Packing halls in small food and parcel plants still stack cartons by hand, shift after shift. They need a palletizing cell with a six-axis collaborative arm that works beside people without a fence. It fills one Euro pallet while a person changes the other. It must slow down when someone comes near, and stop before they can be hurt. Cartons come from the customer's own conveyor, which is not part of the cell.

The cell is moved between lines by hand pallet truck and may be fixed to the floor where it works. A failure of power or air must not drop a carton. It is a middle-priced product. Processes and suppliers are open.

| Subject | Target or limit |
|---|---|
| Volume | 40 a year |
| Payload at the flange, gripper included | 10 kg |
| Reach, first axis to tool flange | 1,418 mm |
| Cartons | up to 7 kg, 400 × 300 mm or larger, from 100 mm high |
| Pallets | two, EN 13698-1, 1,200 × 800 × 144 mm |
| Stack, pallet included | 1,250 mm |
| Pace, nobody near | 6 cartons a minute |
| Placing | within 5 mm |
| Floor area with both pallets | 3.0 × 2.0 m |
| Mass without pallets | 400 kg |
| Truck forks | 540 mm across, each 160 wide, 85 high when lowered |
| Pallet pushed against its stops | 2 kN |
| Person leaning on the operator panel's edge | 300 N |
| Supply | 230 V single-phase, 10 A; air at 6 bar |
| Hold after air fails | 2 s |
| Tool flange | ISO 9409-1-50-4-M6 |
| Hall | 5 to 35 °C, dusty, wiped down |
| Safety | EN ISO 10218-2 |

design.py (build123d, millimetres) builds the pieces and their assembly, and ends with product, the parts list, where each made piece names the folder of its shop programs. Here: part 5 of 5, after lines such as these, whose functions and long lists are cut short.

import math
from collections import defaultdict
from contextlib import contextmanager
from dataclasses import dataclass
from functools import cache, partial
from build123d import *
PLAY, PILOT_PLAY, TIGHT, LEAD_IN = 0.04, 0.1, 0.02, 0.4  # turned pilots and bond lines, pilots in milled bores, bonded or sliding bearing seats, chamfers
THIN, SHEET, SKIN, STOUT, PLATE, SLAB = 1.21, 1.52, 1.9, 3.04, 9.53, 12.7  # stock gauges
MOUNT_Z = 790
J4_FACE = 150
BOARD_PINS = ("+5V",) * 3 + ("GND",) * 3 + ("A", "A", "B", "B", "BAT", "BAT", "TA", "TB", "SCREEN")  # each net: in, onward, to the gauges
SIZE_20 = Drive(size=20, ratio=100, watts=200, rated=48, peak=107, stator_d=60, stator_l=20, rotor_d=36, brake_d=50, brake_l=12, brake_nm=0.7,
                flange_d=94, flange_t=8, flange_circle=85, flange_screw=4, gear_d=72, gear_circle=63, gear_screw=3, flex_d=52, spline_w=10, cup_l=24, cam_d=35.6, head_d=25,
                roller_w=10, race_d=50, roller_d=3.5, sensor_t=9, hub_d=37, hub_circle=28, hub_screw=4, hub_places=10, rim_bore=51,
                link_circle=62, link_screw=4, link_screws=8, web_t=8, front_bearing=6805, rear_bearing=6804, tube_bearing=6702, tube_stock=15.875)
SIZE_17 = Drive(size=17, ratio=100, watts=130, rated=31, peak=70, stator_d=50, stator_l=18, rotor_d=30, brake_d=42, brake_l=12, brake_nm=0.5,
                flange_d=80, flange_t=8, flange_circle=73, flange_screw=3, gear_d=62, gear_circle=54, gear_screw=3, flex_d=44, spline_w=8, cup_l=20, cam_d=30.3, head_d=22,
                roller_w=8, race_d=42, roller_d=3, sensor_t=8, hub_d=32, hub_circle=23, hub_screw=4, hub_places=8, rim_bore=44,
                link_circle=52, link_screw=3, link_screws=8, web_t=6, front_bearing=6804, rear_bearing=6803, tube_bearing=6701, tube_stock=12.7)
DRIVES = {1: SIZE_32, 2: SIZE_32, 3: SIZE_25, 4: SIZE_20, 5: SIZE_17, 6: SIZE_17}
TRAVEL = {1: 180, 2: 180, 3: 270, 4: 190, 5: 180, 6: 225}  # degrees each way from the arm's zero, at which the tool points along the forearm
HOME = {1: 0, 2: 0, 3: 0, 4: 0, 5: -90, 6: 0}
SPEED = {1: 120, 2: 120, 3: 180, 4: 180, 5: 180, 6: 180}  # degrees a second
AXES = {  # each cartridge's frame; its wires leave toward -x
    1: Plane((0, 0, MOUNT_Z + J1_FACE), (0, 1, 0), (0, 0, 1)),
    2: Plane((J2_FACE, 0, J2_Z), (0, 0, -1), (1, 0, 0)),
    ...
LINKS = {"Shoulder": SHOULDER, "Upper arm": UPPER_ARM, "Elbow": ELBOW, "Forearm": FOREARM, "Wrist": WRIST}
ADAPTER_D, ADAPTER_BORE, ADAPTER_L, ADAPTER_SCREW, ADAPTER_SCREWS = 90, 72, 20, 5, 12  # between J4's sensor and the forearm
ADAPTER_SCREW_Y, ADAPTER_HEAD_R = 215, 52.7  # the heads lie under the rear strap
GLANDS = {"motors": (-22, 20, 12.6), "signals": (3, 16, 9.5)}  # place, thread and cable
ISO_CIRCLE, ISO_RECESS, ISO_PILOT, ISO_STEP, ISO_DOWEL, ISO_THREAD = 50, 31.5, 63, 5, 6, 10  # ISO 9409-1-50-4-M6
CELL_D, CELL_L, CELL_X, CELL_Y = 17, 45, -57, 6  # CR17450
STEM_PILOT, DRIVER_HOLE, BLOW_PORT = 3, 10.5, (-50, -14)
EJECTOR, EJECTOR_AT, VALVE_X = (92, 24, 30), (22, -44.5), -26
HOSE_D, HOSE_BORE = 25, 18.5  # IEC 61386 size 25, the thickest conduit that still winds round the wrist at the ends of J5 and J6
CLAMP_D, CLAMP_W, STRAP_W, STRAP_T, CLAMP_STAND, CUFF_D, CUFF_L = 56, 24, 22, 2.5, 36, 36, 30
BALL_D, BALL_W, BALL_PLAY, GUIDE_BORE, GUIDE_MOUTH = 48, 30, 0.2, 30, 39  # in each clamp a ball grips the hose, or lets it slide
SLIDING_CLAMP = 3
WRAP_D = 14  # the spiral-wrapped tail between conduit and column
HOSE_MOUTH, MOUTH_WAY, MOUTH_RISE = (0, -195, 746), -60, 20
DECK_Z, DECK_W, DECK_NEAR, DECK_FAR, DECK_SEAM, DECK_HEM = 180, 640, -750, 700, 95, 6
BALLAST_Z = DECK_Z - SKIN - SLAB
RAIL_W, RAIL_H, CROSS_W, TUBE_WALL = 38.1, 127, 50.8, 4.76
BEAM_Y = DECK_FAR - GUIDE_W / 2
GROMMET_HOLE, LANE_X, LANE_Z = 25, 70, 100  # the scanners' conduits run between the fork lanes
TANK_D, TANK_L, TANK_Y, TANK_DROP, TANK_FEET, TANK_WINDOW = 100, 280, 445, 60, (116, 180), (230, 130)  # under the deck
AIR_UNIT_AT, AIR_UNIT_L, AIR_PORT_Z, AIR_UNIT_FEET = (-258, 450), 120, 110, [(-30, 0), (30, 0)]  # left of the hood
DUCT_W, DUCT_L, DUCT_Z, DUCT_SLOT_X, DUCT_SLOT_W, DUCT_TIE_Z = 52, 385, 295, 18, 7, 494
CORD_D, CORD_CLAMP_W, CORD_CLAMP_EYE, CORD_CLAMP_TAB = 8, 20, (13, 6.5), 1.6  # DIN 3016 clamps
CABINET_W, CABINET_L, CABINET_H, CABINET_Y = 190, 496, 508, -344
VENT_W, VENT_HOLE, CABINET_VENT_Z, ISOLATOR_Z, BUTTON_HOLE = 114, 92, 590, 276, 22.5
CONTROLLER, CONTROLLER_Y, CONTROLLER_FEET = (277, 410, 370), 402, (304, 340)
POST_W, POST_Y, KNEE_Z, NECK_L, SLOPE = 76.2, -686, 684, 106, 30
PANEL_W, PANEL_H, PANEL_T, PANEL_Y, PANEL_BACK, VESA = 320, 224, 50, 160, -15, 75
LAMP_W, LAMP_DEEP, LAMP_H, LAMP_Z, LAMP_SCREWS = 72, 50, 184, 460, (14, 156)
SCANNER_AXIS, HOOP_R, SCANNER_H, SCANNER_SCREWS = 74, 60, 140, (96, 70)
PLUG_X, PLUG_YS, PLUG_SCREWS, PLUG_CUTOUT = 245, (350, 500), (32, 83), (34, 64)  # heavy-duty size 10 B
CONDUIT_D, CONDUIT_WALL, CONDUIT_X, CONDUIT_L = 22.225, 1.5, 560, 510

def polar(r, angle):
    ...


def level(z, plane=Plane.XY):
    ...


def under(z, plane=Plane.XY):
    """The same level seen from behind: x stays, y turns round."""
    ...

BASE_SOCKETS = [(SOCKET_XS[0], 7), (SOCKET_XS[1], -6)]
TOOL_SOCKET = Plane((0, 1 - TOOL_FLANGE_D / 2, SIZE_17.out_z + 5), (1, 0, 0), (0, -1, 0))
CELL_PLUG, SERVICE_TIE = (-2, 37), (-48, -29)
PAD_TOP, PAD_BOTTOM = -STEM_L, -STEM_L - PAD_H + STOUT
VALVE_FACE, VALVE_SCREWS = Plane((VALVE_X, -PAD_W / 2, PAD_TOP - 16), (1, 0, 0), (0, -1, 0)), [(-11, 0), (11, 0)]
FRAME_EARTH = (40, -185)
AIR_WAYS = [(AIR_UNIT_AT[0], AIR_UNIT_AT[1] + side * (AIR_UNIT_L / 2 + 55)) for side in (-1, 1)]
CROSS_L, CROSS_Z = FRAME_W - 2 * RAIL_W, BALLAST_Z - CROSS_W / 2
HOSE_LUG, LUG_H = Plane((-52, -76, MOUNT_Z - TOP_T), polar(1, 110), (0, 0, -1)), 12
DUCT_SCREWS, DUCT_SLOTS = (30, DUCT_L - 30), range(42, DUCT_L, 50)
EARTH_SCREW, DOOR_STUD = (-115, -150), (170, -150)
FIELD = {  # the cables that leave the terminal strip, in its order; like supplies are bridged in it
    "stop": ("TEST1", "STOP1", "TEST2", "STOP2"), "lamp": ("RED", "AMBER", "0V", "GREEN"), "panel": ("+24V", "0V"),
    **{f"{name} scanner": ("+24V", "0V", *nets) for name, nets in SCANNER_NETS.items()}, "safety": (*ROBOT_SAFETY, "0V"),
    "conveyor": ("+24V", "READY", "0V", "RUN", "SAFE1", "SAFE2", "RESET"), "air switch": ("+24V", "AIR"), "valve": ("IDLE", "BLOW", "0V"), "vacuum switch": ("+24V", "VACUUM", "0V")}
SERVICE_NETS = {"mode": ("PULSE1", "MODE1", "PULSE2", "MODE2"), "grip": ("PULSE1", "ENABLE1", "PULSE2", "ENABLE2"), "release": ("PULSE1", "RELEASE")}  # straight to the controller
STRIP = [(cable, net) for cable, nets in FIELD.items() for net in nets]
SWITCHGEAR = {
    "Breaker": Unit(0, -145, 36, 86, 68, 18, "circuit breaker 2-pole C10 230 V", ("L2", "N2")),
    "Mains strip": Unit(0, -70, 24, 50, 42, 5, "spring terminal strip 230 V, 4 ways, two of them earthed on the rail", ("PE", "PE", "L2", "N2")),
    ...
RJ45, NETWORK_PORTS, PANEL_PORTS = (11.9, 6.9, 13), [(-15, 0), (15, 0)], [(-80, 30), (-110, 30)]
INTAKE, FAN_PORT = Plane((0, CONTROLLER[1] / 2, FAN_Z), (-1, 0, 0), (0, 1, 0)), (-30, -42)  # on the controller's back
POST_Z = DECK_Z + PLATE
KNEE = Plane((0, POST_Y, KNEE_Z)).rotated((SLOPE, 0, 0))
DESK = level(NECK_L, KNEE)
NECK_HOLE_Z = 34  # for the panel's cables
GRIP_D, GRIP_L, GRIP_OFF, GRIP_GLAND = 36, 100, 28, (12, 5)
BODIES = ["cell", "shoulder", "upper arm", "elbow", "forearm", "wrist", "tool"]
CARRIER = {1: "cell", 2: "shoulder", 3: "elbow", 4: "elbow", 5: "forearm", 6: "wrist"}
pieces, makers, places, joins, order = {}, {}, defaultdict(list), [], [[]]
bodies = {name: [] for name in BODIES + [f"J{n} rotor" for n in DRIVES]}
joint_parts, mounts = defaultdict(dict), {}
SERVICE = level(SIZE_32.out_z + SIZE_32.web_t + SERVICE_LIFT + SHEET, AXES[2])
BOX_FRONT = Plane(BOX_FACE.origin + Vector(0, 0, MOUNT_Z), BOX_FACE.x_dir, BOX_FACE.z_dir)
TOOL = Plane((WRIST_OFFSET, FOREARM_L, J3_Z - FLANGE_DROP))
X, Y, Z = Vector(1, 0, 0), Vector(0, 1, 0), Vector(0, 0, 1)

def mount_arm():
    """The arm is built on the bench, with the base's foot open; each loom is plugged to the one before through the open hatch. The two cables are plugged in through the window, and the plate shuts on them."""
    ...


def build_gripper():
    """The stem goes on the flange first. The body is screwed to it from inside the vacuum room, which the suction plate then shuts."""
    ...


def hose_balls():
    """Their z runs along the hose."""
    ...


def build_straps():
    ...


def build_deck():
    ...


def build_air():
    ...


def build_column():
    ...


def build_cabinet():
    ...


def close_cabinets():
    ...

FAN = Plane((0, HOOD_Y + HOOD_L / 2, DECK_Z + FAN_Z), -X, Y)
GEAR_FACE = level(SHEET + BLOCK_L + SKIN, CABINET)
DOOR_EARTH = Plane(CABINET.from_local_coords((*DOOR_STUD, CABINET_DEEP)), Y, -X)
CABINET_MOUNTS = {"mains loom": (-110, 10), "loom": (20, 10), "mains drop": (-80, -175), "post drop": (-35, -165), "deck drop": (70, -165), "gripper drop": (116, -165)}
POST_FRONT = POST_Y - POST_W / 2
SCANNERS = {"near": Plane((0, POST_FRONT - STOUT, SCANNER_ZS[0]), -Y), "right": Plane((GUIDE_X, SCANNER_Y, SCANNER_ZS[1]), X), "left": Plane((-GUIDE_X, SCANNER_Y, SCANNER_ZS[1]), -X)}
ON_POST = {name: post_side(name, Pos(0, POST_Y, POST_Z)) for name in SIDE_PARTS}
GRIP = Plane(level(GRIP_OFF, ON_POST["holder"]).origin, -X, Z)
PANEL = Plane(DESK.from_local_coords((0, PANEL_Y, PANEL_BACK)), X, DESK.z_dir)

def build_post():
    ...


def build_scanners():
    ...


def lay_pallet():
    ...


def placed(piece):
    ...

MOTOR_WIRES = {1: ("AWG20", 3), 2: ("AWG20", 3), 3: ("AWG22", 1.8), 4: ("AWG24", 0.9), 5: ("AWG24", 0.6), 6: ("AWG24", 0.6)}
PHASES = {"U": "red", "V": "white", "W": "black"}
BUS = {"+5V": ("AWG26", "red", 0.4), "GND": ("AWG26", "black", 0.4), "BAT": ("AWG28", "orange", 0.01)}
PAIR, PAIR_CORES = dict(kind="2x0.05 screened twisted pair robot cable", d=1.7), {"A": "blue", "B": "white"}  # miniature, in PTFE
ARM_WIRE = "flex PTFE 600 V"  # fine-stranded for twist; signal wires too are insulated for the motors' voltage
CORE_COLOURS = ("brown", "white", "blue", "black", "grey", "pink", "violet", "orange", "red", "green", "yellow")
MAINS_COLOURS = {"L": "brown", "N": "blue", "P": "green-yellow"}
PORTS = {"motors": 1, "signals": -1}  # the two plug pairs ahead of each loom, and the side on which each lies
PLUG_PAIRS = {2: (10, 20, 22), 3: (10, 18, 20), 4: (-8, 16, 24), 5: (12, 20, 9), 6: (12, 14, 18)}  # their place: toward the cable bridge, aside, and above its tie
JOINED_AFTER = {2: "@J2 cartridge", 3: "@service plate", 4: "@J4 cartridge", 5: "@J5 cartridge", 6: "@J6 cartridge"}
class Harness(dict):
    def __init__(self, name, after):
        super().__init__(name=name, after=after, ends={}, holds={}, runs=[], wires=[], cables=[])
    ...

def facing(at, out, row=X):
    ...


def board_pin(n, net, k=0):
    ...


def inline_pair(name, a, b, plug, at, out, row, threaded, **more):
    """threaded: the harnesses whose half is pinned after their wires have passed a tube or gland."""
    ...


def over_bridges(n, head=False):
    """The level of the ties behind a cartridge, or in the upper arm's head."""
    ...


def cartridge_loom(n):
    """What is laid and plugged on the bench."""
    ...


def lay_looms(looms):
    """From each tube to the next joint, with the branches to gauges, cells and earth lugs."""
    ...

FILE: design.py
def wire_looms(looms):
    """Each wire is cut at every plug pair that it passes. Gives the net, colour and amps on each pair's pins."""
    pins = defaultdict(list)

    def stretches(port, start, stop, *core):
        """Loom, from and to. With no start, the wire comes from the controller."""
        first, last = (next(n for n, h in looms.items() if pin.split(".")[0] in h["ends"]) if pin else 0 for pin in (start, stop))
        for n in range(first + 1, last + 1):
            pins[port, n].append(core)
        cuts = [start, *(f"{port} {n}.{len(pins[port, n])}" for n in range(first + 1, last + 1)), stop]
        return [(looms[n], a, b) for n, (a, b) in enumerate(zip(cuts, cuts[1:]), first) if a]

    def wire(port, net, start, stop, size, colour, amps):
        for h, a, b in stretches(port, start, stop, net, colour, amps):
            h["wires"].append([net, a, b, f"{size} {ARM_WIRE} {colour}", amps])

    lugs = [f"{name.lower()} earth.1" for name in ("Base", *LINKS)]
    for a, b in zip(["motor 1.4", *lugs], lugs):
        wire("motors", "PE", a, b, "AWG20", "green-yellow", 0)
    for n, (size, amps) in MOTOR_WIRES.items():
        for k, (phase, colour) in enumerate(PHASES.items(), 1):
            wire("motors", f"{phase}{n}", None, f"motor {n}.{k}", size, colour, amps)
        wire("motors", "PE", None, f"motor {n}.4" if n > 1 else lugs[0], size, "green-yellow", 0)
        for k, (sign, colour) in enumerate((("+", "yellow"), ("-", "grey")), 1):
            wire("signals", f"BRAKE{n}{sign}", None, f"brake {n}.{k}", "AWG28", colour, 0.5)
        for k, (net, colour) in enumerate(zip(("+5V", "GND", "TA", "TB"), ("red", "black", "green", "violet")), 1):
            wire("signals", net, board_pin(n, net, BOARD_PINS.count(net) - 1), f"gauges {n}.{k}", "AWG28", colour, 0.02)
        for net, (size, colour, amps) in BUS.items():
            ends = (board_pin(n - 1, net, 1), board_pin(n, net)) if n > 1 else (board_pin(n, net), "cells.1") if net == "BAT" else (None, board_pin(n, net))
            wire("signals", net, *ends, size, colour, amps * (7 - n) / 6)
        pair = [stretches("signals", board_pin(n - 1, net, 1) if n > 1 else None, board_pin(n, net), net, colour, 0.02) for net, colour in PAIR_CORES.items()]
        for both in zip(*pair):  # its drain wire takes the last pin of each signal plug, and the boards' SCREEN pins
            h, start, stop = both[0]
            cores = [[net, a.split(".")[1], b.split(".")[1], colour, 0.02] for (net, colour), (_, a, b) in zip(PAIR_CORES.items(), both)]
            h.cable(start=start.split(".")[0], stop=stop.split(".")[0], cores=cores, **PAIR)
    wire("signals", "GND", "cells.2", board_pin(6, "GND", 1), "AWG28", "black", 0.01)
    for k, colour in enumerate(CORE_COLOURS[:4], 1):
        wire("signals", f"TOOL{k}", f"base socket {(k + 1) // 2}.{2 - k % 2}", f"tool plug.{k}", "AWG26", colour, 1)
    return pins


def plug_for(port, n, pins):
    """No two pairs under one hatch are alike."""
    return f"{'DF11' if port == 'signals' and n > 1 else 'Micro-Fit'} 2x{math.ceil((len(pins[port, n]) + (port == 'signals')) / 2)}"


def join_looms(looms, pins):
    for n, (x, aside, rise) in PLUG_PAIRS.items():
        host = 3 if n == 4 else n  # in the elbow the pairs lie behind J3
        face, bridge, feed, own = over_bridges(host, n == 3), DRIVES[host].cap_holes[1][0], looms[n - 1], looms[n]
        for port, side in PORTS.items():
            name, turn = f"{port} {n}", [(bridge + 15, side * aside / 2, rise / 2), (bridge + 7, side * aside, rise)]
            inline_pair(name, feed, own, plug_for(port, n, pins), face.from_local_coords((x, side * aside, rise)), face.x_dir * (1 if n == 4 else -1), face.y_dir,
                        {3: (feed, own), 4: ()}.get(n, (feed,)), body=BODIES[n - 1], after=JOINED_AFTER[n])
            if n == 4:
                feed.run("bridge", name, *turn, frame=face)
                own.run("bridge", name, (SIZE_20.cap_holes[1][0] + 16, -side * aside / 2, 12), frame=over_bridges(n))
            else:
                feed.run("feed bridge", name)
                own.run("head bridge" if n == 3 else "bridge", name, *turn, frame=face)


def tool_lead(loom):
    h, chamber = Harness("Tool lead", "@tool flange"), level(SIZE_17.out_z, AXES[6])  # plugged through the flange's bore, under the sealing cap
    h.end("socket", "Tool socket-1", "lead", under(-6, Plane(AXES[6].location * TOOL_SOCKET.location)), pitch=1.3)
    inline_pair("tool plug", loom, h, "PicoBlade 4", chamber.from_local_coords((0, -14, 6.5)), chamber.y_dir, chamber.x_dir, (loom, h), body="tool", after=h["after"])
    loom.run("grommet", "tool plug")
    h.run("socket", "tool plug")
    h["wires"] += [[f"TOOL{k}", f"tool plug.{k}", f"socket.{k}", f"AWG26 PTFE {colour}", 1] for k, colour in enumerate(CORE_COLOURS[:4], 1)]
    return h

def arm_cable(name, port, loom, pins):
    h, k, (x, thread, d) = Harness(name, "@connector plate"), list(PORTS).index(port), GLANDS[port]
    in_duct(h, 69 + 12 * k, DUCT_W / 2 - 3 - d / 2)
    h.run("duct foot", h.controller(port), (69 + 12 * k, 42, 256), (65 + 36 * k, 105, 236))
    h.tie(f"{port} tie", d / 2, "column")
    h.run("duct head", "column", (69 + 12 * k, 36, 700), (35 + 8 * k, 100 + 12 * k, 712), (-22, 100 + 14 * k, 695 - 14 * k), (-49, 45, 685 - 22 * k))
    h.hold("gland", BOX_FRONT.from_local_coords((x, 0, 18)), Y, by=f"Cable gland M{thread}-1")
    h.tie(f"{port} loop", d / 2, "loop")
    h.run("column", "loop", (-58 - 11 * k, -60, 706 - 14 * k), (-72 - 11 * k, -120, 736), (-62 - 8 * k, -178 - 12 * k, 720))
    h.run("loop", "gland", (46 + 14 * k, -218 - 16 * k, 722), (50 + 16 * k, -210 - 8 * k, 775), (x + 22, -190, 812))
    h.run("gland", f"{port} 1", length=36)
    inline_pair(f"{port} 1", loom, h, plug_for(port, 1, pins), BOX_FRONT.from_local_coords((x, 0, -26)), Y, Z, (h,), after="Connector gasket-1")
    loom.run("bridge", f"{port} 1", (x / 3, -62, MOUNT_Z + 15))
    h.cable(("24x0.5 screened robot cable", "9x2x0.34 screened twisted pair robot cable")[k], f"controller {port}", f"{port} 1", d=d,
            cores=[[net, str(pin), str(pin), colour, amps] for pin, (net, colour, amps) in enumerate(pins[port, 1], 1)])
    return h


def arm_harnesses():
    looms = {n: cartridge_loom(n) for n in DRIVES}
    lay_looms(looms)
    for k, at in enumerate(BASE_SOCKETS, 1):
        looms[1].end(f"base socket {k}", f"M8 socket-{k}", "solder", facing(BOX_FRONT.from_local_coords((*at, STOUT - 6)), Y, X), pitch=1.3)
        looms[1].run("bridge", f"base socket {k}", (10, -72, MOUNT_Z + 14), (26, -64, MOUNT_Z + 24), (24, -80, MOUNT_Z + 44))
    tool, pins = tool_lead(looms[6]), wire_looms(looms)
    join_looms(looms, pins)
    return *looms.values(), tool, arm_cable("Motor cable", "motors", looms[1], pins), arm_cable("Signal cable", "signals", looms[1], pins)


def cell_leads(k):
    h, y = Harness(f"Cell lead {k + 1}", "Cell clamp-1"), CELL_Y + (2 * k - 1) * (CELL_D / 2 + 0.4)
    h.end("cell", f"Backup cell-{k + 1}", "lead", facing(SERVICE.from_local_coords((CELL_X + CELL_L / 2 - 4, y, CELL_D)), SERVICE.z_dir, SERVICE.x_dir), pitch=1.5)
    h.end("plug", "Cell connector-1", "JST PH 2", level(8, SERVICE), (CELL_PLUG[0] - 8 * k, CELL_PLUG[1]))
    h.run("cell", "plug", (-36, y + 12, 24), (-24, 32 + 5 * k, 20), frame=SERVICE)
    h["wires"] += [["BAT", "cell.1", "plug.1", "AWG26 red", 0.01], ["GND", "cell.2", "plug.2", "AWG26 black", 0.01]]
    return h


ISOLATOR_BACK = Plane((0, CABINET_Y - CABINET_L / 2 + SHEET + 60, ISOLATOR_Z), X, Y)


def loom_end(h, tie, name, unit, ways, **words):
    side = -1 if SWITCHGEAR[unit].rail else 1
    p, (x, y) = h.terminals(name, unit, side, ways), CABINET_MOUNTS[tie]
    h.run(tie, name, (x + (p.X - x) / 5, y - 22 * side, 26), p + (0, side * 18, 28), frame=GEAR_FACE, **words)


def cabinet_mains():
    h, sleeved = Harness("Cabinet mains", "Isolator block-1"), dict(frame=GEAR_FACE, cover="sleeve")
    h.tie("mains loom", 3.5)
    loom_end(h, "mains loom", "strip", "Mains strip", range(4), cover="sleeve")
    loom_end(h, "mains loom", "supply", "Power supply", range(3), cover="sleeve")
    h.end("isolator", "Isolator block-1", "ferrule", ISOLATOR_BACK, (0, -14), pitch=12)
    h.run("isolator", "breaker in", (-155, -135, 84), h.terminals("breaker in", "Breaker", -1, range(2)) + (0, -14, 30), **sleeved)
    h.run("strip", "breaker out", (-88, -40, 85), h.terminals("breaker out", "Breaker", 1, range(2)) + (16, 0, 40), **sleeved)
    h.run("strip", "isolator", (-85, -70, 80), (-125, -138, 80), frame=GEAR_FACE)
    h["wires"] += [[net, a, b, f"1.5 mm2 {MAINS_COLOURS[net[0]]}", amps] for net, a, b, amps in (
        ("L1", "isolator.1", "breaker in.1", 5), ("N1", "isolator.2", "breaker in.2", 5), ("PE", "isolator.3", "strip.2", 0),
        ("L2", "breaker out.1", "strip.3", 4.5), ("N2", "breaker out.2", "strip.4", 4.5),
        ("L2", "strip.3", "supply.1", 0.5), ("N2", "strip.4", "supply.2", 0.5), ("PE", "strip.1", "supply.3", 0))]  # twin ferrules at the strip
    return h


def cabinet_loom():
    h, free = Harness("Cabinet loom", "Isolator block-1"), defaultdict(list)
    h.tie("loom", 7.5)
    for name, ways in (("near strip", range(len(STRIP) // 2)), ("far strip", range(len(STRIP) // 2, len(STRIP)))):
        loom_end(h, "loom", name, "Terminal strip", ways)
        for pin, k in enumerate(ways, 1):
            free[STRIP[k][1]].append(f"{name}.{pin}")
    for unit, first, size, amps in (("Power supply", 3, 0.75, 2.5), ("Safety relay", 0, 0.5, 0.2), ("IO module", 0, 0.5, 0.2)):
        nets = SWITCHGEAR[unit].nets
        loom_end(h, "loom", unit, unit, range(first, len(nets)))
        h["wires"] += [[net, f"{unit}.{k}", free[net].pop(0), f"{size} mm2 blue", amps] for k, net in enumerate(nets[first:], 1)]
    return h


def earth_lead():
    h = Harness("Earth", "Isolator block-1")
    p = h.terminals("terminal", "Mains strip", -1, [0])
    h.end("stud", "Back plate-1", "ring M4", facing(GEAR_FACE.from_local_coords(EARTH_SCREW), Z, X))
    h.run("terminal", "stud", p + (-14, -8, 20), (-112, -112, 14), frame=GEAR_FACE, dressed=True)
    h["wires"].append(["PE", "terminal.1", "stud.1", "2.5 mm2 green-yellow"])
    return h


def earth_link():
    """From the strip's last way, which is 0 V, to the earth block beside it."""
    h = Harness("Earth link", "Isolator block-1")
    a, b = h.terminals("strip", "Terminal strip", 1, [len(STRIP) - 1]), h.terminals("earth", "Earth block", 1, [1])
    h.run("strip", "earth", a + (-2, 0, 28), (a + b) / 2 + (0, 0, 38), b + (2, 0, 28), frame=GEAR_FACE, dressed=True)
    h["wires"].append(["0V>PE", "strip.1", "earth.1", "0.75 mm2 green-yellow"])
    return h


def bonding_lead(name, way, on, size, face, *points):
    h = Harness(name, "Isolator block-1")
    h.terminals("terminal", "Earth block", -1, [way])
    h.end("stud", on, f"ring M{size}", face)
    h.run("terminal", "stud", *points)
    h["wires"].append(["PE", "terminal.1", "stud.1", "2.5 mm2 flex green-yellow"])
    return h


def bonding_leads():
    """The paint is masked under both rings. Column, arm base, post, hood and guides are bolted to the deck on bare metal."""
    return [bonding_lead("Frame earth", 0, "Cabinet-1", 5, facing((*FRAME_EARTH, DECK_Z + SHEET), -X, Z), (-10, -190, 335), (0, -186, 215)),
            bonding_lead("Door earth", 1, "Cabinet door-1", 4, facing(DOOR_EARTH.origin, -Z, -X), (0, -170, 335), (20, -160, 250), (60, -168, 220))]


def in_duct(h, x, y):
    for name, z in (("duct foot", DUCT_SLOTS[0]), ("duct head", DUCT_SLOTS[-1])):
        h.hold(name, (x, y, DUCT_Z + z), Z, tie="Cable duct-1")
    h.run("duct foot", "duct head")


def cord():
    """Screwed clamps take a pull at the deck's edge, at both ends of the duct and under the cabinet."""
    h = Harness("Cord", "Isolator block-1")
    h.end("isolator in", "Isolator block-1", "ferrule", ISOLATOR_BACK, (0, 14), pitch=12)
    h["ends"]["mains"] = dict(by="open", at=Vector(520, 900, 5), out=-X)
    h.tie("cord lane", CORD_D / 2, "cross tube")
    for name in ("cabinet clamp", "foot clamp", "head clamp", "deck clamp"):
        clamp, face = mounts[name]
        h.hold(name, face.from_local_coords((0, *CORD_CLAMP_EYE)), face.x_dir, by=clamp)
    h.run("isolator in", "cabinet clamp", (8, -465, 266), (20, -420, 205), (24, -392, 152), (34, -352, 148))
    h.run("cabinet clamp", "cross tube")
    h.run("cross tube", "foot clamp", (42, 100, 108), (26, 160, 165), (48, 122, 208), (84, 55, 218), (84, 0, 234), (62, -14, 264))
    h.run("foot clamp", "head clamp")
    h.run("head clamp", "deck clamp", (56, -12, 688), (82, -4, 702), (116, 16, 698), (154, 48, 670), (190, 70, 610), (196, 130, 434), (205, 235, 272), (270, 300, 192), (302, 400, 185), (296, 580, 185))
    h.run("deck clamp", "mains", (292, 760, 160), (330, 820, 70), (430, 895, 8))
    h.cable("3x1.5 mains cable", "mains", "isolator in", ("L", "N", "PE"), 5, d=CORD_D)
    return h


def controller_feed():
    h = Harness("Mains", "Controller-1")
    h.tie("mains drop", 4)
    h.tie("mains lane", 4, "cross tube")
    h.run("mains drop", "cross tube", (-50, -420, 225), (-24, -410, 175), (-35, -350, 112))
    h.run("cross tube", h.controller("mains"), (-40, 90, 110), (-24, 148, 175), (-55, 120, 255), (-68, 122, 298))
    h.cable("3x1.5 mains cable", h.from_strip("controller mains", "mains drop", "Mains strip", (1, 2, 3)), "controller mains", SWITCHGEAR["Mains strip"].nets[1:], 4.5, d=8)
    return h


def fan_lead():
    h = Harness("Fan lead", "@fan")
    h.end("fan", "Filter fan-1", "lead", under(0, FAN), (42, 42), pitch=2)
    h.end("port", "Controller-1", "Micro-Fit 2", Plane(Pos(0, CONTROLLER_Y, DECK_Z) * INTAKE.location), FAN_PORT)
    h.run("fan", "port", (44, -20, -9), (30, 10, -10), (-10, 10, -9), (-28, -22, -5), frame=FAN, cover="twisted")
    h["wires"] += [["FAN+", "port.1", "fan.1", "AWG24 red", 0.35], ["FAN-", "port.2", "fan.2", "AWG24 black", 0.35]]
    return h


def scanner_lead(h, name):
    at = SCANNERS[name]
    h.end(f"{name} scanner", f"Scanner body-{list(SCANNERS).index(name) + 1}", "M12 8", facing(at.from_local_coords((STOUT, 0, SCANNER_H / 2)), -at.x_dir, Z))
    return f"{name} scanner"


def post_harness():
    h = Harness("Post", "@post")
    h.tie("post drop", 8)
    h.tie("under post", 8)
    h.network_port(0, "post drop", -35)
    for name, z in (("foot", POST_Z + 10), ("middle", LAMP_Z + 40), ("knee", KNEE_Z - 40)):
        h.hold(name, (0, POST_Y + 14, z), Z)
    h.run("post drop", "under post", (-45, -378, 235), (0, -390, 185), (4, -440, 138), cover="ties")
    h.run("under post", "foot", (0, -630, 142), (0, POST_Y + 14, 172), cover="ties")
    h.run("foot", "middle", cover="ties")
    h.run("middle", "knee", cover="ties")
    h.run("foot", scanner_lead(h, "near"))
    h.end("lamp", "Signal light-1", "spring", facing((0, POST_FRONT, LAMP_Z + LAMP_H / 2), Y, X), pitch=2.5)
    h.run("middle", "lamp")
    for name, piece in (("mode", "Mode switch-1"), ("release", "Release button-1")):
        h.end(name, piece, "spring", under(0, ON_POST[name]), pitch=2.5)
        h.run("middle", name)
    h.hold("grip gland", level(18, ON_POST["gland"]).origin, X, by="Cable gland M12-1", after="Cable gland M12-1")
    h.end("grip", "Enabling grip-1", "M12 4", under(-GRIP_L, GRIP), fitted_in_place=True, after="Enabling grip-1")
    h.run("foot", "grip gland")
    h.run("grip gland", "grip", (-120, -660, 262), (-200, -610, 200), (-250, -560, 186), (-200, -540, 192), (-110, -620, 250))  # coiled, and 3 m when stretched; drawn plain
    h.tie("service lane", 5)
    h.run("under post", "service lane", (-20, -470, 140), (-70, -380, 112), cover="ties")
    h.run("service lane", h.controller("service", fitted_in_place=True), (-66, 40, 100), (-28, 112, 122), (-8, 146, 175), (-30, 138, 260), (-42, 132, 325), cover="ties")
    first = 1
    for name, nets in SERVICE_NETS.items():
        h.cable(f"{len(nets)}x0.25 cable", "controller service", name, nets, 0.05, first, **({"d": GRIP_GLAND[1]} if name == "grip" else {}))
        first += len(nets)
    h.end("stop", "Stop contacts-1", "ferrule", under(SKIN - 44, DESK), pitch=7)
    h.run("knee", "stop")
    for name, plug, at in zip(("panel", "panel port"), ("Micro-Fit 2x2", "RJ45"), PANEL_PORTS):
        h.end(name, "Panel back-1", plug, under(0, PANEL), at)
        h.run("knee", name, (0, 8, NECK_HOLE_Z - 6), (0, 45, NECK_HOLE_Z), (at[0] * 0.6, 105, 26), frame=KNEE)
    for name, kind, amps in (("stop", "4x0.34", 0.05), ("lamp", "4x0.34", 0.1), ("panel", "2x0.5", 0.9), ("near scanner", "7x0.25", 0.35)):
        h.cable(f"{kind} cable", h.from_strip(name, "post drop"), name, FIELD[name], amps)
    h.cable("Cat6 patch cable", "module port", "panel port", d=5.5)
    return h


def deck_plug(k):
    return Plane((PLUG_X, PLUG_YS[k], DECK_Z), Y, -Z)


def air_port(side, z=0):
    return facing((AIR_UNIT_AT[0], AIR_UNIT_AT[1] + side * AIR_UNIT_L / 2, DECK_Z + AIR_PORT_Z + z), Y * side)


def deck_harness():
    h = Harness("Deck", "@roof")
    h.tie("deck drop", 9)
    h.network_port(1, "deck drop", 80)
    h.tie("deck lane", 9, "cross tube")
    h.hold("fork", (-12, 80, 102), Y)
    h.run("deck drop", "cross tube", (-48, -264, 228), (-18, -258, 175), (-15, -215, 114), cover="ties")
    h.run("cross tube", "fork", cover="ties")
    h.run("fork", h.controller("safety"), (-16, 168, 170), (-20, 158, 285))
    h.run("fork", h.controller("network"), (-4, 166, 170), (4, 138, 295))
    top = DECK_Z + CONDUIT_D / 2
    for name, side, tube in (("right", 1, 1), ("left", -1, 2)):
        h.tie(f"{name} lane", 5)
        h.tie(f"{name} exit", CROSS_Z - CROSS_W / 2 - 5 - LANE_Z)
        h.tie(f"{name} rise", 9.5)
        h.hold(f"{name} conduit", (side * (CONDUIT_X + 10), BEAM_Y, top), X, by=f"Conduit tube-{tube}")
        h.run("fork", f"{name} lane", cover="ties")
        h.run(f"{name} lane", f"{name} exit")
        way = (LANE_X, DECK_FAR + 8, LANE_Z), (LANE_X + 6, 748, 128), (LANE_X + 30, 742, 180), (155, 698, 198)
        h.run(f"{name} exit", f"{name} rise", *((side * x, y, z) for x, y, z in way), cover="grey conduit 14")
        h.run(f"{name} rise", f"{name} conduit", cover="grey conduit 14")
        h.run(f"{name} conduit", scanner_lead(h, name), (side * (CONDUIT_X + CONDUIT_L), BEAM_Y, top), (side * 1112, 648, 202), (side * 1118, 600, 224))
    h.end("conveyor", "Plug base-2", "ferrule", deck_plug(1), pitch=7)
    h.tie("conveyor tie", 3)
    h.run("right lane", "conveyor tie", (80, 350, 135))
    h.run("conveyor tie", "conveyor", (205, 470, 138))
    h.end("air switch", "Air unit-1", "mould", air_port(-1, 12))
    h.tie("switch tie", 2.5)
    h.run("left lane", "switch tie", (-84, 310, 130))
    h.run("switch tie", "air switch", (-235, 340, 146), (AIR_WAYS[0][0], AIR_WAYS[0][1] - 4, DECK_Z), (AIR_WAYS[0][0], AIR_WAYS[0][1], DECK_Z + 100))
    for name, stop, amps in (("right scanner", "right scanner", 0.35), ("left scanner", "left scanner", 0.35), ("safety", "controller safety", 0.1), ("conveyor", "conveyor", 0.1),
                             ("air switch", "air switch", 0.02)):
        h.cable(f"{len(FIELD[name])}x0.25 cable", h.from_strip(name, "deck drop"), stop, FIELD[name], amps)
    h.cable("Cat6 patch cable", "module port", "controller network", d=5.5)
    return h


def tank_port(side):
    return facing((0, TANK_Y + side * (TANK_L / 2 + 8), BALLAST_Z - TANK_DROP), Y * side)


def air_hoses():
    feed, store = Harness("Air feed", "Air tank-1"), Harness("Air store", "Air tank-1")
    feed.end("plug", "Plug base-1", "fitting", deck_plug(0))
    feed.end("unit", "Air unit-1", "fitting", air_port(-1))
    feed.tie("feed right", 4)
    feed.tie("feed left", 4)
    feed.run("plug", "feed right", (225, 335, 136))
    feed.run("feed right", "feed left")
    feed.run("feed left", "unit", (-232, 322, 136), (*AIR_WAYS[0], DECK_Z), (*AIR_WAYS[0], DECK_Z + 70))
    feed.cable("black PU hose", "plug", "unit", d=8)
    store.end("unit", "Air unit-1", "fitting", air_port(1))
    store.end("tank", "Air tank-1", "fitting", tank_port(1))
    store.tie("store", 4)
    store.run("unit", "store", (*AIR_WAYS[1], DECK_Z + 70), (*AIR_WAYS[1], DECK_Z), (-232, 575, 136))
    store.run("store", "tank", (-70, 615, 150), (-25, 635, 122))
    store.cable("black PU hose", "unit", "tank", d=8)
    return feed, store


def conveyor_lead(k):
    h, y = Harness(("Air supply", "Conveyor")[k], f"Plug hood-{k + 1}"), PLUG_YS[k] + 52
    h.end("plug", f"Plug hood-{k + 1}", ("fitting", "mould")[k], facing((PLUG_X, y, DECK_Z + 66), Y, X))
    h["ends"]["plant"] = dict(by="open", at=Vector(262 - 24 * k, 960, 10), out=-Y)
    h.run("plug", "plant", *([(PLUG_X, 660, 248)] if k else [(282, 455, 248), (286, 560, 252), (270, 670, 248)]), (264 - 24 * k, 780, 150), (262 - 24 * k, 870, 30), cover="grey conduit 13")
    h.cable("7x0.34 cable", "plug", "plant", FIELD["conveyor"], 0.1) if k else h.cable("PU hose", "plant", "plug", d=8)
    return h


def gripper_harness():
    h = Harness("Gripper", "Hose clamp-5")
    h.tie("gripper drop", 4)
    h.tie("gripper lane", 4, "cross tube")
    for mount in ("duct foot", "duct head"):
        h.tie(mount, 6.5)
    h.run("duct foot", "duct head")
    h.end("air", "Air tank-1", "fitting", tank_port(-1))
    h.tie("air lane", 4)
    h.run("gripper drop", "cross tube", (-35, -230, 228), (14, -238, 178), (18, -205, 118))
    h.run("cross tube", "duct foot", (14, 90, 110), (8, 146, 175), (36, 108, 222), (46, 45, 245))
    h.run("duct foot", "air lane", (44, 48, 258), (36, 120, 236), (14, 165, 180), (3, 178, 118))
    h.run("air lane", "air")
    h.hold("hose tie", HOSE_LUG.from_local_coords((0, 0, LUG_H + WRAP_D / 2)), HOSE_LUG.x_dir, tie="Hose lug-1")
    out, up = polar(1, MOUTH_RISE)
    h.hold("mouth", Vector(HOSE_MOUTH), Vector(*polar(out, MOUTH_WAY), up))
    h.hold("hose end", level(BALL_W / 2 + CUFF_L, hose_balls()[-1]).origin, hose_balls()[-1].z_dir)
    for k, middle in enumerate(hose_balls(), 1):
        if k != SLIDING_CLAMP:
            h.hold(f"clamp {k}", middle.origin, middle.z_dir, by=mounts[f"clamp {k}"][0])
    h.run("duct head", "hose tie", (54, 26, 695), (25, 84, 735), (-40, 84, 736), (-80, 15, 734), (-66, -30, 746))
    h.run("hose tie", "mouth", cover="spiral")
    hose = partial(h.run, cover=f"conduit {HOSE_BORE}")  # the fitter leads it along the points; let go, it springs into its loops
    hose("mouth", "clamp 1", (82, -290, 773), (214, -325, 769), (374, -286, 769), (505, -186, 814), (533, -87, 905), (455, -52, 1001), (328, -77, 1090))
    hose("clamp 1", "clamp 2")
    hose("clamp 2", "clamp 4", (300, -195, 1570), (400, -245, 1535), (490, -205, 1535), (510, -130, 1580), (455, -75, 1615), (375, -35, 1660), (290, 10, 1710),
         (205, 60, 1770), *(level(z, hose_balls()[SLIDING_CLAMP - 1]).origin for z in (-110, -30, 0, 30)))
    hose("clamp 4", "clamp 5", (5, 475, 1818), (-48, 582, 1830), (-32, 695, 1846), (70, 738, 1843), (165, 683, 1806), (215, 588, 1757), (204, 492, 1686))
    hose("clamp 5", "hose end")
    valve, ejector = Plane(TOOL.location * VALVE_FACE.location), TOOL.from_local_coords((*EJECTOR_AT, PAD_TOP + 15))
    h.end("valve inlet", "Air valve-1", "fitting", facing(valve.from_local_coords((18, 14, 10)), X, Z))
    h.end("valve", "Air valve-1", "mould", facing(valve.from_local_coords((18, 36, 10)), X, Z))
    h.end("vacuum switch", "Ejector-1", "mould", facing(ejector + X * (EJECTOR[0] / 2), X, Z))
    h.run("hose end", "valve inlet")
    h.run("hose end", "valve")
    h.run("hose end", "vacuum switch", ejector + (48, -32, 8), ejector + (74, -18, 2))
    for name in ("valve", "vacuum switch"):
        h.cable(f"{len(FIELD[name])}x0.25 robot cable", h.from_strip(name, "gripper drop"), name, FIELD[name], 0.1)
    h.cable("black PU hose", "air", "valve inlet", d=8)
    return h


def valve_hose(name, x, to, port, d, *points):
    h, valve = Harness(name, "Hose clamp-5"), Plane(TOOL.location * VALVE_FACE.location)
    h.end("valve", "Air valve-1", "fitting", facing(valve.from_local_coords((x, 49, 10)), Z))
    h.end("port", to, "fitting", facing(TOOL.from_local_coords(port), Z))
    h.run("valve", "port", *points, frame=TOOL)
    h.cable("black PU hose", "valve", "port", d=d)
    return h


def harnesses():
    return [*arm_harnesses(), cell_leads(0), cell_leads(1), cord(), cabinet_mains(), cabinet_loom(), earth_lead(), earth_link(), *bonding_leads(), controller_feed(), post_harness(), deck_harness(),
            fan_lead(), conveyor_lead(0), conveyor_lead(1), *air_hoses(), gripper_harness(),
            valve_hose("Ejector hose", 0, "Ejector-1", (*EJECTOR_AT, PAD_TOP + EJECTOR[2]), 6),
            valve_hose("Blow-off hose", -12, "Gripper body-1", (*BLOW_PORT, PAD_TOP), 4, (-44, -44, -14))]


if __name__ == "__main__":
    for build in (build_deck, build_column, build_cabinet, build_air, mount_arm, build_gripper, build_straps, build_post, build_scanners, close_cabinets, lay_pallet):
        build()
    assembly = Compound(children=[
        *placed("Ballast plate"),  # Ballast plate
        *placed("Side rail"),  # Side rail
        *placed("Cross tube"),  # Cross tube
        *placed("Foot boss"),  # Foot boss
        *placed("End strap"),  # End strap
        *placed("End block"),  # End block
        *placed("Guide stub"),  # Guide stub
        *placed("Tie mount"),  # Tie mount
        *placed("Levelling foot"),  # Levelling foot
        *placed("Lock nut M10"),  # Lock nut M10
        *placed("Near deck sheet"),  # Near deck sheet
        *placed("Far deck sheet"),  # Far deck sheet
        *placed("Button screw M5x10"),  # Button screw M5x10
        *placed("Cord clamp"),  # Cord clamp
        *placed("Button screw M5x12"),  # Button screw M5x12
        *placed("Deck shim"),  # Deck shim
        *placed("Deck end"),  # Deck end
        *placed("Far deck end"),  # Far deck end
        *placed("Round grommet"),  # Round grommet
        *placed("Guide beam"),  # Guide beam
        *placed("Guide arm"),  # Guide arm
        *placed("Corner cleat"),  # Corner cleat
        *placed("Button screw M4x8"),  # Button screw M4x8
        *placed("Guide lug"),  # Guide lug
        *placed("Stand ear"),  # Stand ear
        *placed("Scanner stand"),  # Scanner stand
        *placed("Button screw M5x8"),  # Button screw M5x8
        *placed("Conduit tube"),  # Conduit tube
        *placed("Conduit bush"),  # Conduit bush
        *placed("Guide nose"),  # Guide nose
        *placed("Tapping screw 3.5x13"),  # Tapping screw 3.5x13
        *placed("Anchor foot"),  # Anchor foot
        *placed("Washer M10"),  # Washer M10
        *placed("Hex bolt M10x20"),  # Hex bolt M10x20
        *placed("Plug base"),  # Plug base
        *placed("Cap screw M4x16"),  # Cap screw M4x16
        *placed("Plug hood"),  # Plug hood
        *placed("Dowel 8x24"),  # Dowel 8x24
        *placed("Column foot"),  # Column foot
        *placed("Column"),  # Column
        *placed("Column top"),  # Column top
        *placed("Gusset"),  # Gusset
        *placed("Hose lug"),  # Hose lug
        *placed("Hex bolt M10x30"),  # Hex bolt M10x30
        *placed("Cable duct"),  # Cable duct
        *placed("Cabinet"),  # Cabinet
        *placed("Corner block"),  # Corner block
        *placed("Cap screw M6x12"),  # Cap screw M6x12
        *placed("Deck grommet"),  # Deck grommet
        *placed("Cap screw M5x16"),  # Cap screw M5x16
        *placed("Back plate"),  # Back plate
        *placed("Clinch nut M4"),  # Clinch nut M4
        *placed("DIN rail"),  # DIN rail
        *placed("Breaker"),  # Breaker
        *placed("Mains strip"),  # Mains strip
        *placed("Terminal strip"),  # Terminal strip
        *placed("Earth block"),  # Earth block
        *placed("Power supply"),  # Power supply
        *placed("Safety relay"),  # Safety relay
        *placed("IO module"),  # IO module
        *placed("Vent"),  # Vent
        *placed("Isolator plate"),  # Isolator plate
        *placed("Isolator block"),  # Isolator block
        *placed("Isolator knob"),  # Isolator knob
        *placed("Controller"),  # Controller
        *placed("Cap screw M6x16"),  # Cap screw M6x16
        *placed("Air unit"),  # Air unit
        *placed("Air tank"),  # Air tank
        *placed("Dowel 6x16"),  # Dowel 6x16
        *placed("Base"),  # Base
        *placed("Motor housing 32"),  # Motor housing 32
        *placed("Stator 32"),  # Stator 32
        *placed("Set screw M4x6"),  # Set screw M4x6
        *placed("Shaft seal 35x42x4"),  # Shaft seal 35x42x4
        *placed("Wave spring 32"),  # Wave spring 32
        *placed("Rotor shaft 32"),  # Rotor shaft 32
        *placed("Bearing 6807 inner ring"),  # Bearing 6807 inner ring
        *placed("Bearing 6807 outer ring"),  # Bearing 6807 outer ring
        *placed("Wave generator 32"),  # Wave generator 32
        *placed("Snap ring 32"),  # Snap ring 32
        *placed("Shaft seal 25x32x4"),  # Shaft seal 25x32x4
        *placed("Bearing 6805 inner ring"),  # Bearing 6805 inner ring
        *placed("Bearing 6805 outer ring"),  # Bearing 6805 outer ring
        *placed("Magnet rotor 32"),  # Magnet rotor 32
        *placed("End cap 32"),  # End cap 32
        *placed("Bearing 6806 inner ring"),  # Bearing 6806 inner ring
        *placed("Bearing 6806 outer ring"),  # Bearing 6806 outer ring
        *placed("Bore snap ring 32"),  # Bore snap ring 32
        *placed("Tail snap ring 32"),  # Tail snap ring 32
        *placed("Spacer M3x30"),  # Spacer M3x30
        *placed("Brake 32"),  # Brake 32
        *placed("Brake disc 32"),  # Brake disc 32
        *placed("Cap screw M2.5x20"),  # Cap screw M2.5x20
        *placed("Encoder ring 32"),  # Encoder ring 32
        *placed("Set screw M2x4"),  # Set screw M2x4
        *placed("Encoder board 32"),  # Encoder board 32
        *placed("Cap screw M3x6"),  # Cap screw M3x6
        *placed("Spacer M3x10"),  # Spacer M3x10
        *placed("Cable bridge 32"),  # Cable bridge 32
        *placed("Flexspline 32"),  # Flexspline 32
        *placed("Circular spline 32"),  # Circular spline 32
        *placed("Gear case 32"),  # Gear case 32
        *placed("Output bearing 32 outer ring"),  # Output bearing 32 outer ring
        *placed("Output bearing 32 inner ring"),  # Output bearing 32 inner ring
        *placed("Cap screw M5x50"),  # Cap screw M5x50
        *placed("Torque sensor 32"),  # Torque sensor 32
        *placed("Dowel 6x35"),  # Dowel 6x35
        *placed("Cap screw M6x35"),  # Cap screw M6x35
        *placed("Gauge ring 32"),  # Gauge ring 32
        *placed("Cable tube 32"),  # Cable tube 32
        *placed("Tube liner 32"),  # Tube liner 32
        *placed("Dowel 3x10"),  # Dowel 3x10
        *placed("O-ring 32"),  # O-ring 32
        *placed("Cap screw M5x20"),  # Cap screw M5x20
        *placed("Cap screw M4x8"),  # Cap screw M4x8
        *placed("Shoulder"),  # Shoulder
        *placed("Lip seal 32"),  # Lip seal 32
        *placed("Base ring"),  # Base ring
        *placed("Washer screw M6x16"),  # Washer screw M6x16
        *placed("Upper arm"),  # Upper arm
        *placed("Lip seal 25"),  # Lip seal 25
        *placed("Elbow"),  # Elbow
        *placed("Motor housing 25"),  # Motor housing 25
        *placed("Stator 25"),  # Stator 25
        *placed("Shaft seal 30x37x4"),  # Shaft seal 30x37x4
        *placed("Wave spring 25"),  # Wave spring 25
        *placed("Rotor shaft 25"),  # Rotor shaft 25
        *placed("Wave generator 25"),  # Wave generator 25
        *placed("Snap ring 25"),  # Snap ring 25
        *placed("Shaft seal 20x26x4"),  # Shaft seal 20x26x4
        *placed("Bearing 6704 inner ring"),  # Bearing 6704 inner ring
        *placed("Bearing 6704 outer ring"),  # Bearing 6704 outer ring
        *placed("Magnet rotor 25"),  # Magnet rotor 25
        *placed("End cap 25"),  # End cap 25
        *placed("Bore snap ring 25"),  # Bore snap ring 25
        *placed("Tail snap ring 25"),  # Tail snap ring 25
        *placed("Spacer M3x27"),  # Spacer M3x27
        *placed("Brake 25"),  # Brake 25
        *placed("Brake disc 25"),  # Brake disc 25
        *placed("Cap screw M2.5x16"),  # Cap screw M2.5x16
        *placed("Encoder ring 25"),  # Encoder ring 25
        *placed("Encoder board 25"),  # Encoder board 25
        *placed("Cable bridge 25"),  # Cable bridge 25
        *placed("Flexspline 25"),  # Flexspline 25
        *placed("Circular spline 25"),  # Circular spline 25
        *placed("Gear case 25"),  # Gear case 25
        *placed("Output bearing 25 outer ring"),  # Output bearing 25 outer ring
        *placed("Output bearing 25 inner ring"),  # Output bearing 25 inner ring
        *placed("Cap screw M4x40"),  # Cap screw M4x40
        *placed("Torque sensor 25"),  # Torque sensor 25
        *placed("Dowel 5x30"),  # Dowel 5x30
        *placed("Cap screw M5x30"),  # Cap screw M5x30
        *placed("Gauge ring 25"),  # Gauge ring 25
        *placed("Cable tube 25"),  # Cable tube 25
        *placed("Tube liner 25"),  # Tube liner 25
        *placed("O-ring 25"),  # O-ring 25
        *placed("Cap screw M4x20"),  # Cap screw M4x20
        *placed("Motor housing 20"),  # Motor housing 20
        *placed("Stator 20"),  # Stator 20
        *placed("Wave spring 20"),  # Wave spring 20
        *placed("Rotor shaft 20"),  # Rotor shaft 20
        *placed("Wave generator 20"),  # Wave generator 20
        *placed("Snap ring 20"),  # Snap ring 20
        *placed("Shaft seal 15x20x3"),  # Shaft seal 15x20x3
        *placed("Bearing 6702 inner ring"),  # Bearing 6702 inner ring
        *placed("Bearing 6702 outer ring"),  # Bearing 6702 outer ring
        *placed("Magnet rotor 20"),  # Magnet rotor 20
        *placed("End cap 20"),  # End cap 20
        *placed("Bearing 6804 inner ring"),  # Bearing 6804 inner ring
        *placed("Bearing 6804 outer ring"),  # Bearing 6804 outer ring
        *placed("Bore snap ring 20"),  # Bore snap ring 20
        *placed("Tail snap ring 20"),  # Tail snap ring 20
        *placed("Spacer M3x25"),  # Spacer M3x25
        *placed("Brake 20"),  # Brake 20
        *placed("Brake disc 20"),  # Brake disc 20
        *placed("Encoder ring 20"),  # Encoder ring 20
        *placed("Encoder board 20"),  # Encoder board 20
        *placed("Cable bridge 20"),  # Cable bridge 20
        *placed("Flexspline 20"),  # Flexspline 20
        *placed("Circular spline 20"),  # Circular spline 20
        *placed("Gear case 20"),  # Gear case 20
        *placed("Output bearing 20 outer ring"),  # Output bearing 20 outer ring
        *placed("Output bearing 20 inner ring"),  # Output bearing 20 inner ring
        *placed("Cap screw M3x35"),  # Cap screw M3x35
        *placed("Torque sensor 20"),  # Torque sensor 20
        *placed("Dowel 4x25"),  # Dowel 4x25
        *placed("Cap screw M4x25"),  # Cap screw M4x25
        *placed("Gauge ring 20"),  # Gauge ring 20
        *placed("Cable tube 20"),  # Cable tube 20
        *placed("Tube liner 20"),  # Tube liner 20
        *placed("Grommet 20"),  # Grommet 20
        *placed("O-ring 20"),  # O-ring 20
        *placed("Washer screw M5x16"),  # Washer screw M5x16
        *placed("Forearm adapter"),  # Forearm adapter
        *placed("Cap screw M4x14"),  # Cap screw M4x14
        *placed("Forearm"),  # Forearm
        *placed("Lip seal 20"),  # Lip seal 20
        *placed("Countersunk screw M5x16"),  # Countersunk screw M5x16
        *placed("Motor housing 17"),  # Motor housing 17
        *placed("Stator 17"),  # Stator 17
        *placed("Wave spring 17"),  # Wave spring 17
        *placed("Rotor shaft 17"),  # Rotor shaft 17
        *placed("Wave generator 17"),  # Wave generator 17
        *placed("Snap ring 17"),  # Snap ring 17
        *placed("Shaft seal 12x16x3"),  # Shaft seal 12x16x3
        *placed("Bearing 6701 inner ring"),  # Bearing 6701 inner ring
        *placed("Bearing 6701 outer ring"),  # Bearing 6701 outer ring
        *placed("Magnet rotor 17"),  # Magnet rotor 17
        *placed("End cap 17"),  # End cap 17
        *placed("Bearing 6803 inner ring"),  # Bearing 6803 inner ring
        *placed("Bearing 6803 outer ring"),  # Bearing 6803 outer ring
        *placed("Bore snap ring 17"),  # Bore snap ring 17
        *placed("Tail snap ring 17"),  # Tail snap ring 17
        *placed("Brake 17"),  # Brake 17
        *placed("Brake disc 17"),  # Brake disc 17
        *placed("Encoder ring 17"),  # Encoder ring 17
        *placed("Encoder board 17"),  # Encoder board 17
        *placed("Spacer M3x20"),  # Spacer M3x20
        *placed("Cable bridge 17"),  # Cable bridge 17
        *placed("Flexspline 17"),  # Flexspline 17
        *placed("Circular spline 17"),  # Circular spline 17
        *placed("Gear case 17"),  # Gear case 17
        *placed("Output bearing 17 outer ring"),  # Output bearing 17 outer ring
        *placed("Output bearing 17 inner ring"),  # Output bearing 17 inner ring
        *placed("Cap screw M3x30"),  # Cap screw M3x30
        *placed("Torque sensor 17"),  # Torque sensor 17
        *placed("Dowel 4x22"),  # Dowel 4x22
        *placed("Cap screw M4x22"),  # Cap screw M4x22
        *placed("Gauge ring 17"),  # Gauge ring 17
        *placed("Cable tube 17"),  # Cable tube 17
        *placed("Tube liner 17"),  # Tube liner 17
        *placed("O-ring 17"),  # O-ring 17
        *placed("Cap screw M3x16"),  # Cap screw M3x16
        *placed("Wrist"),  # Wrist
        *placed("Lip seal 17"),  # Lip seal 17
        *placed("Wrist ring"),  # Wrist ring
        *placed("Washer screw M3x12"),  # Washer screw M3x12
        *placed("Grommet 17"),  # Grommet 17
        *placed("Tool flange"),  # Tool flange
        *placed("Tool socket"),  # Tool socket
        *placed("Cap screw M3x12"),  # Cap screw M3x12
        *placed("Service plate"),  # Service plate
        *placed("Clinch nut M3"),  # Clinch nut M3
        *placed("Cell connector"),  # Cell connector
        *placed("Backup cell"),  # Backup cell
        *placed("Cell clamp"),  # Cell clamp
        *placed("Cell pad"),  # Cell pad
        *placed("Cable guard"),  # Cable guard
        *placed("Sealing cap"),  # Sealing cap
        *placed("Shoulder gasket"),  # Shoulder gasket
        *placed("Shoulder cover"),  # Shoulder cover
        *placed("Cap screw M4x12"),  # Cap screw M4x12
        *placed("Arm foot gasket"),  # Arm foot gasket
        *placed("Arm foot cover"),  # Arm foot cover
        *placed("Arm head gasket"),  # Arm head gasket
        *placed("Arm head cover"),  # Arm head cover
        *placed("Elbow gasket"),  # Elbow gasket
        *placed("Elbow cover"),  # Elbow cover
        *placed("Cap screw M3x10"),  # Cap screw M3x10
        *placed("Forearm gasket"),  # Forearm gasket
        *placed("Forearm cover"),  # Forearm cover
        *placed("Wrist gasket"),  # Wrist gasket
        *placed("Wrist cover"),  # Wrist cover
        *placed("Cap screw M8x30"),  # Cap screw M8x30
        *placed("Connector gasket"),  # Connector gasket
        *placed("Connector plate"),  # Connector plate
        *placed("Cable gland M20"),  # Cable gland M20
        *placed("Gland nut M20"),  # Gland nut M20
        *placed("Cable gland M16"),  # Cable gland M16
        *placed("Gland nut M16"),  # Gland nut M16
        *placed("M8 socket"),  # M8 socket
        *placed("Cap screw M4x10"),  # Cap screw M4x10
        *placed("Gripper stem"),  # Gripper stem
        *placed("Dowel 6x10"),  # Dowel 6x10
        *placed("Gripper body"),  # Gripper body
        *placed("Port O-ring"),  # Port O-ring
        *placed("Ejector"),  # Ejector
        *placed("Cap screw M4x30"),  # Cap screw M4x30
        *placed("Silencer"),  # Silencer
        *placed("Air valve"),  # Air valve
        *placed("Cap screw M3x20"),  # Cap screw M3x20
        *placed("Sealing washer"),  # Sealing washer
        *placed("Cap screw M5x25"),  # Cap screw M5x25
        *placed("Vacuum gasket"),  # Vacuum gasket
        *placed("Suction plate"),  # Suction plate
        *placed("Countersunk screw M4x12"),  # Countersunk screw M4x12
        *placed("Foam pad"),  # Foam pad
        *placed("Lower arm strap"),  # Lower arm strap
        *placed("Hose clamp"),  # Hose clamp
        *placed("Clamp latch"),  # Clamp latch
        *placed("Hose ball"),  # Hose ball
        *placed("Guide ball"),  # Guide ball
        *placed("Upper arm strap"),  # Upper arm strap
        *placed("Rear forearm strap"),  # Rear forearm strap
        *placed("Front forearm strap"),  # Front forearm strap
        *placed("Flange strap"),  # Flange strap
        *placed("Hose cuff"),  # Hose cuff
        *placed("Post foot"),  # Post foot
        *placed("Post"),  # Post
        *placed("Post neck"),  # Post neck
        *placed("Panel tray"),  # Panel tray
        *placed("Tray rib"),  # Tray rib
        *placed("Scanner seat"),  # Scanner seat
        *placed("Hex bolt M10x25"),  # Hex bolt M10x25
        *placed("Post lid"),  # Post lid
        *placed("Stop collar"),  # Stop collar
        *placed("Stop button"),  # Stop button
        *placed("Stop contacts"),  # Stop contacts
        *placed("Panel back"),  # Panel back
        *placed("Panel bumper"),  # Panel bumper
        *placed("Panel frame"),  # Panel frame
        *placed("Panel gasket"),  # Panel gasket
        *placed("Panel glass"),  # Panel glass
        *placed("Button screw M4x10"),  # Button screw M4x10
        *placed("Signal light"),  # Signal light
        *placed("Mode switch"),  # Mode switch
        *placed("Release button"),  # Release button
        *placed("Cable gland M12"),  # Cable gland M12
        *placed("Grip holder"),  # Grip holder
        *placed("Enabling grip"),  # Enabling grip
        *placed("Guard plate"),  # Guard plate
        *placed("Guard hoop"),  # Guard hoop
        *placed("Guard band"),  # Guard band
        *placed("Scanner body"),  # Scanner body
        *placed("Scanner head"),  # Scanner head
        *placed("Guard roof"),  # Guard roof
        *placed("Roof cheek"),  # Roof cheek
        *placed("Duct lid"),  # Duct lid
        *placed("Duct trim"),  # Duct trim
        *placed("Duct tie"),  # Duct tie
        *placed("Cabinet door"),  # Cabinet door
        *placed("Door lip"),  # Door lip
        *placed("Earth stud"),  # Earth stud
        *placed("Earth nut"),  # Earth nut
        *placed("Door cup"),  # Door cup
        *placed("Hood wall"),  # Hood wall
        *placed("Far hood wall"),  # Far hood wall
        *placed("Hood lid"),  # Hood lid
        *placed("Hood flange"),  # Hood flange
        *placed("Filter fan"),  # Filter fan

        *placed("Fan seal"),  # Fan seal
        *placed("Pallet"),  # Pallet
        *placed("Slip sheet"),  # Slip sheet
    ])
    product = {
        "name": "Collaborative palletizing cell",
        "yearly": 40,
        "pieces": pieces,
        "bodies": bodies,
        "joins": joins,
        # Looms and hose follow the whole travel of every axis. The controller's zones keep the arm off column, cabinet, hood and post.
        "joints": [*({"name": f"J{n}", "type": "hinge", "on": BODIES[n - 1], "moves": BODIES[n], "at": level(d.roller_z, AXES[n]).origin, "axis": AXES[n].z_dir,
                      "range": [-TRAVEL[n] - HOME[n], TRAVEL[n] - HOME[n]]} for n, d in DRIVES.items()),
                   *({"name": f"J{n} rotor", "type": "hinge", "on": CARRIER[n], "moves": f"J{n} rotor", "at": AXES[n].origin, "axis": AXES[n].z_dir} for n in DRIVES)],
        # The flexspline turns against the wave generator; at J3 the motor rides on the moving link.
        "couples": [{"follows": f"J{n} rotor", "drive": f"J{n}", "ratio": d.ratio if CARRIER[n] == BODIES[n] else -d.ratio,
                     "between": [joint_parts[n]["wave"], joint_parts[n]["spline" if CARRIER[n] == BODIES[n] else "flexspline"]], "unit": True} for n, d in DRIVES.items()],
        "drives": [{"joint": f"J{n}", "by": [joint_parts[n]["stator"], joint_parts[n]["rotor"]], "rated": d.rated, "peak": d.peak, "speed": SPEED[n], "brake": True} for n, d in DRIVES.items()],
        "tools": [{"on": "Tool flange-1", "at": TOOL.origin, "payload_kg": 10}],
        "harnesses": harnesses(),
        "order": order[0],
        "stands": False,
        "mounted": ["Anchor foot-1", "Anchor foot-2"],
        "tolerances": {**{f"Torque sensor {d.size}": {"features": [{"at": [x, y, d.sensor_z + d.sensor_t / 2], "position": 0.04} for x, y in d.hub_dowels]} for d in DRIVES.values()},
                       "Forearm": {"features": [{"at": [ADAPTER_D / 2, ADAPTER_SCREW_Y, 0], "size": "H7"}]},
                       "Forearm adapter": {"features": [{"at": [(ADAPTER_D - TIGHT) / 2, 0, ADAPTER_SCREW_Y - J4_FACE], "size": "js6"}]}},
        "beside": ["Pallet-1", "Slip sheet-1"],  # the work: it stands on the floor against the guide
        "show": [{"move": {"J1": -8, "J2": -30, "J3": -22, "J5": 52}, "seconds": 1.2},
                 {"move": {"J1": -8, "J2": -20, "J3": 4, "J5": 16}, "seconds": 0.7},
                 {"move": {"J1": -90, "J2": -18, "J3": -8, "J5": 26, "J6": -45}, "seconds": 1.2},
                 {"move": {"J1": -90, "J2": -86, "J3": -37, "J5": 123, "J6": -90}, "seconds": 1.3},
                 {"move": {"J1": -90, "J2": -10, "J3": 0, "J5": 10, "J6": -45}, "seconds": 1},
                 {"move": {"J1": 92, "J2": -10, "J3": 0, "J4": 30, "J5": 10, "J6": 50}, "seconds": 1.8},
                 {"move": {"J1": 0, "J2": 0, "J3": 0, "J4": 0, "J5": 0, "J6": 0}, "seconds": 1.1}],
        "spec": {"grams": 305000, "volts": 230, "watts": 1100, "mates": [["Tool flange-1", f"PCD {ISO_CIRCLE}"], ["Panel tray-1", f"VESA {VESA}"]],
                 "loads": [{"on": "Suction plate-1", "newtons": 100}, {"on": "Panel frame-1", "newtons": 300, "way": -DESK.z_dir, "at": PANEL.from_local_coords((0, PANEL_H / 2 - 1, PANEL_T))}]},
    }
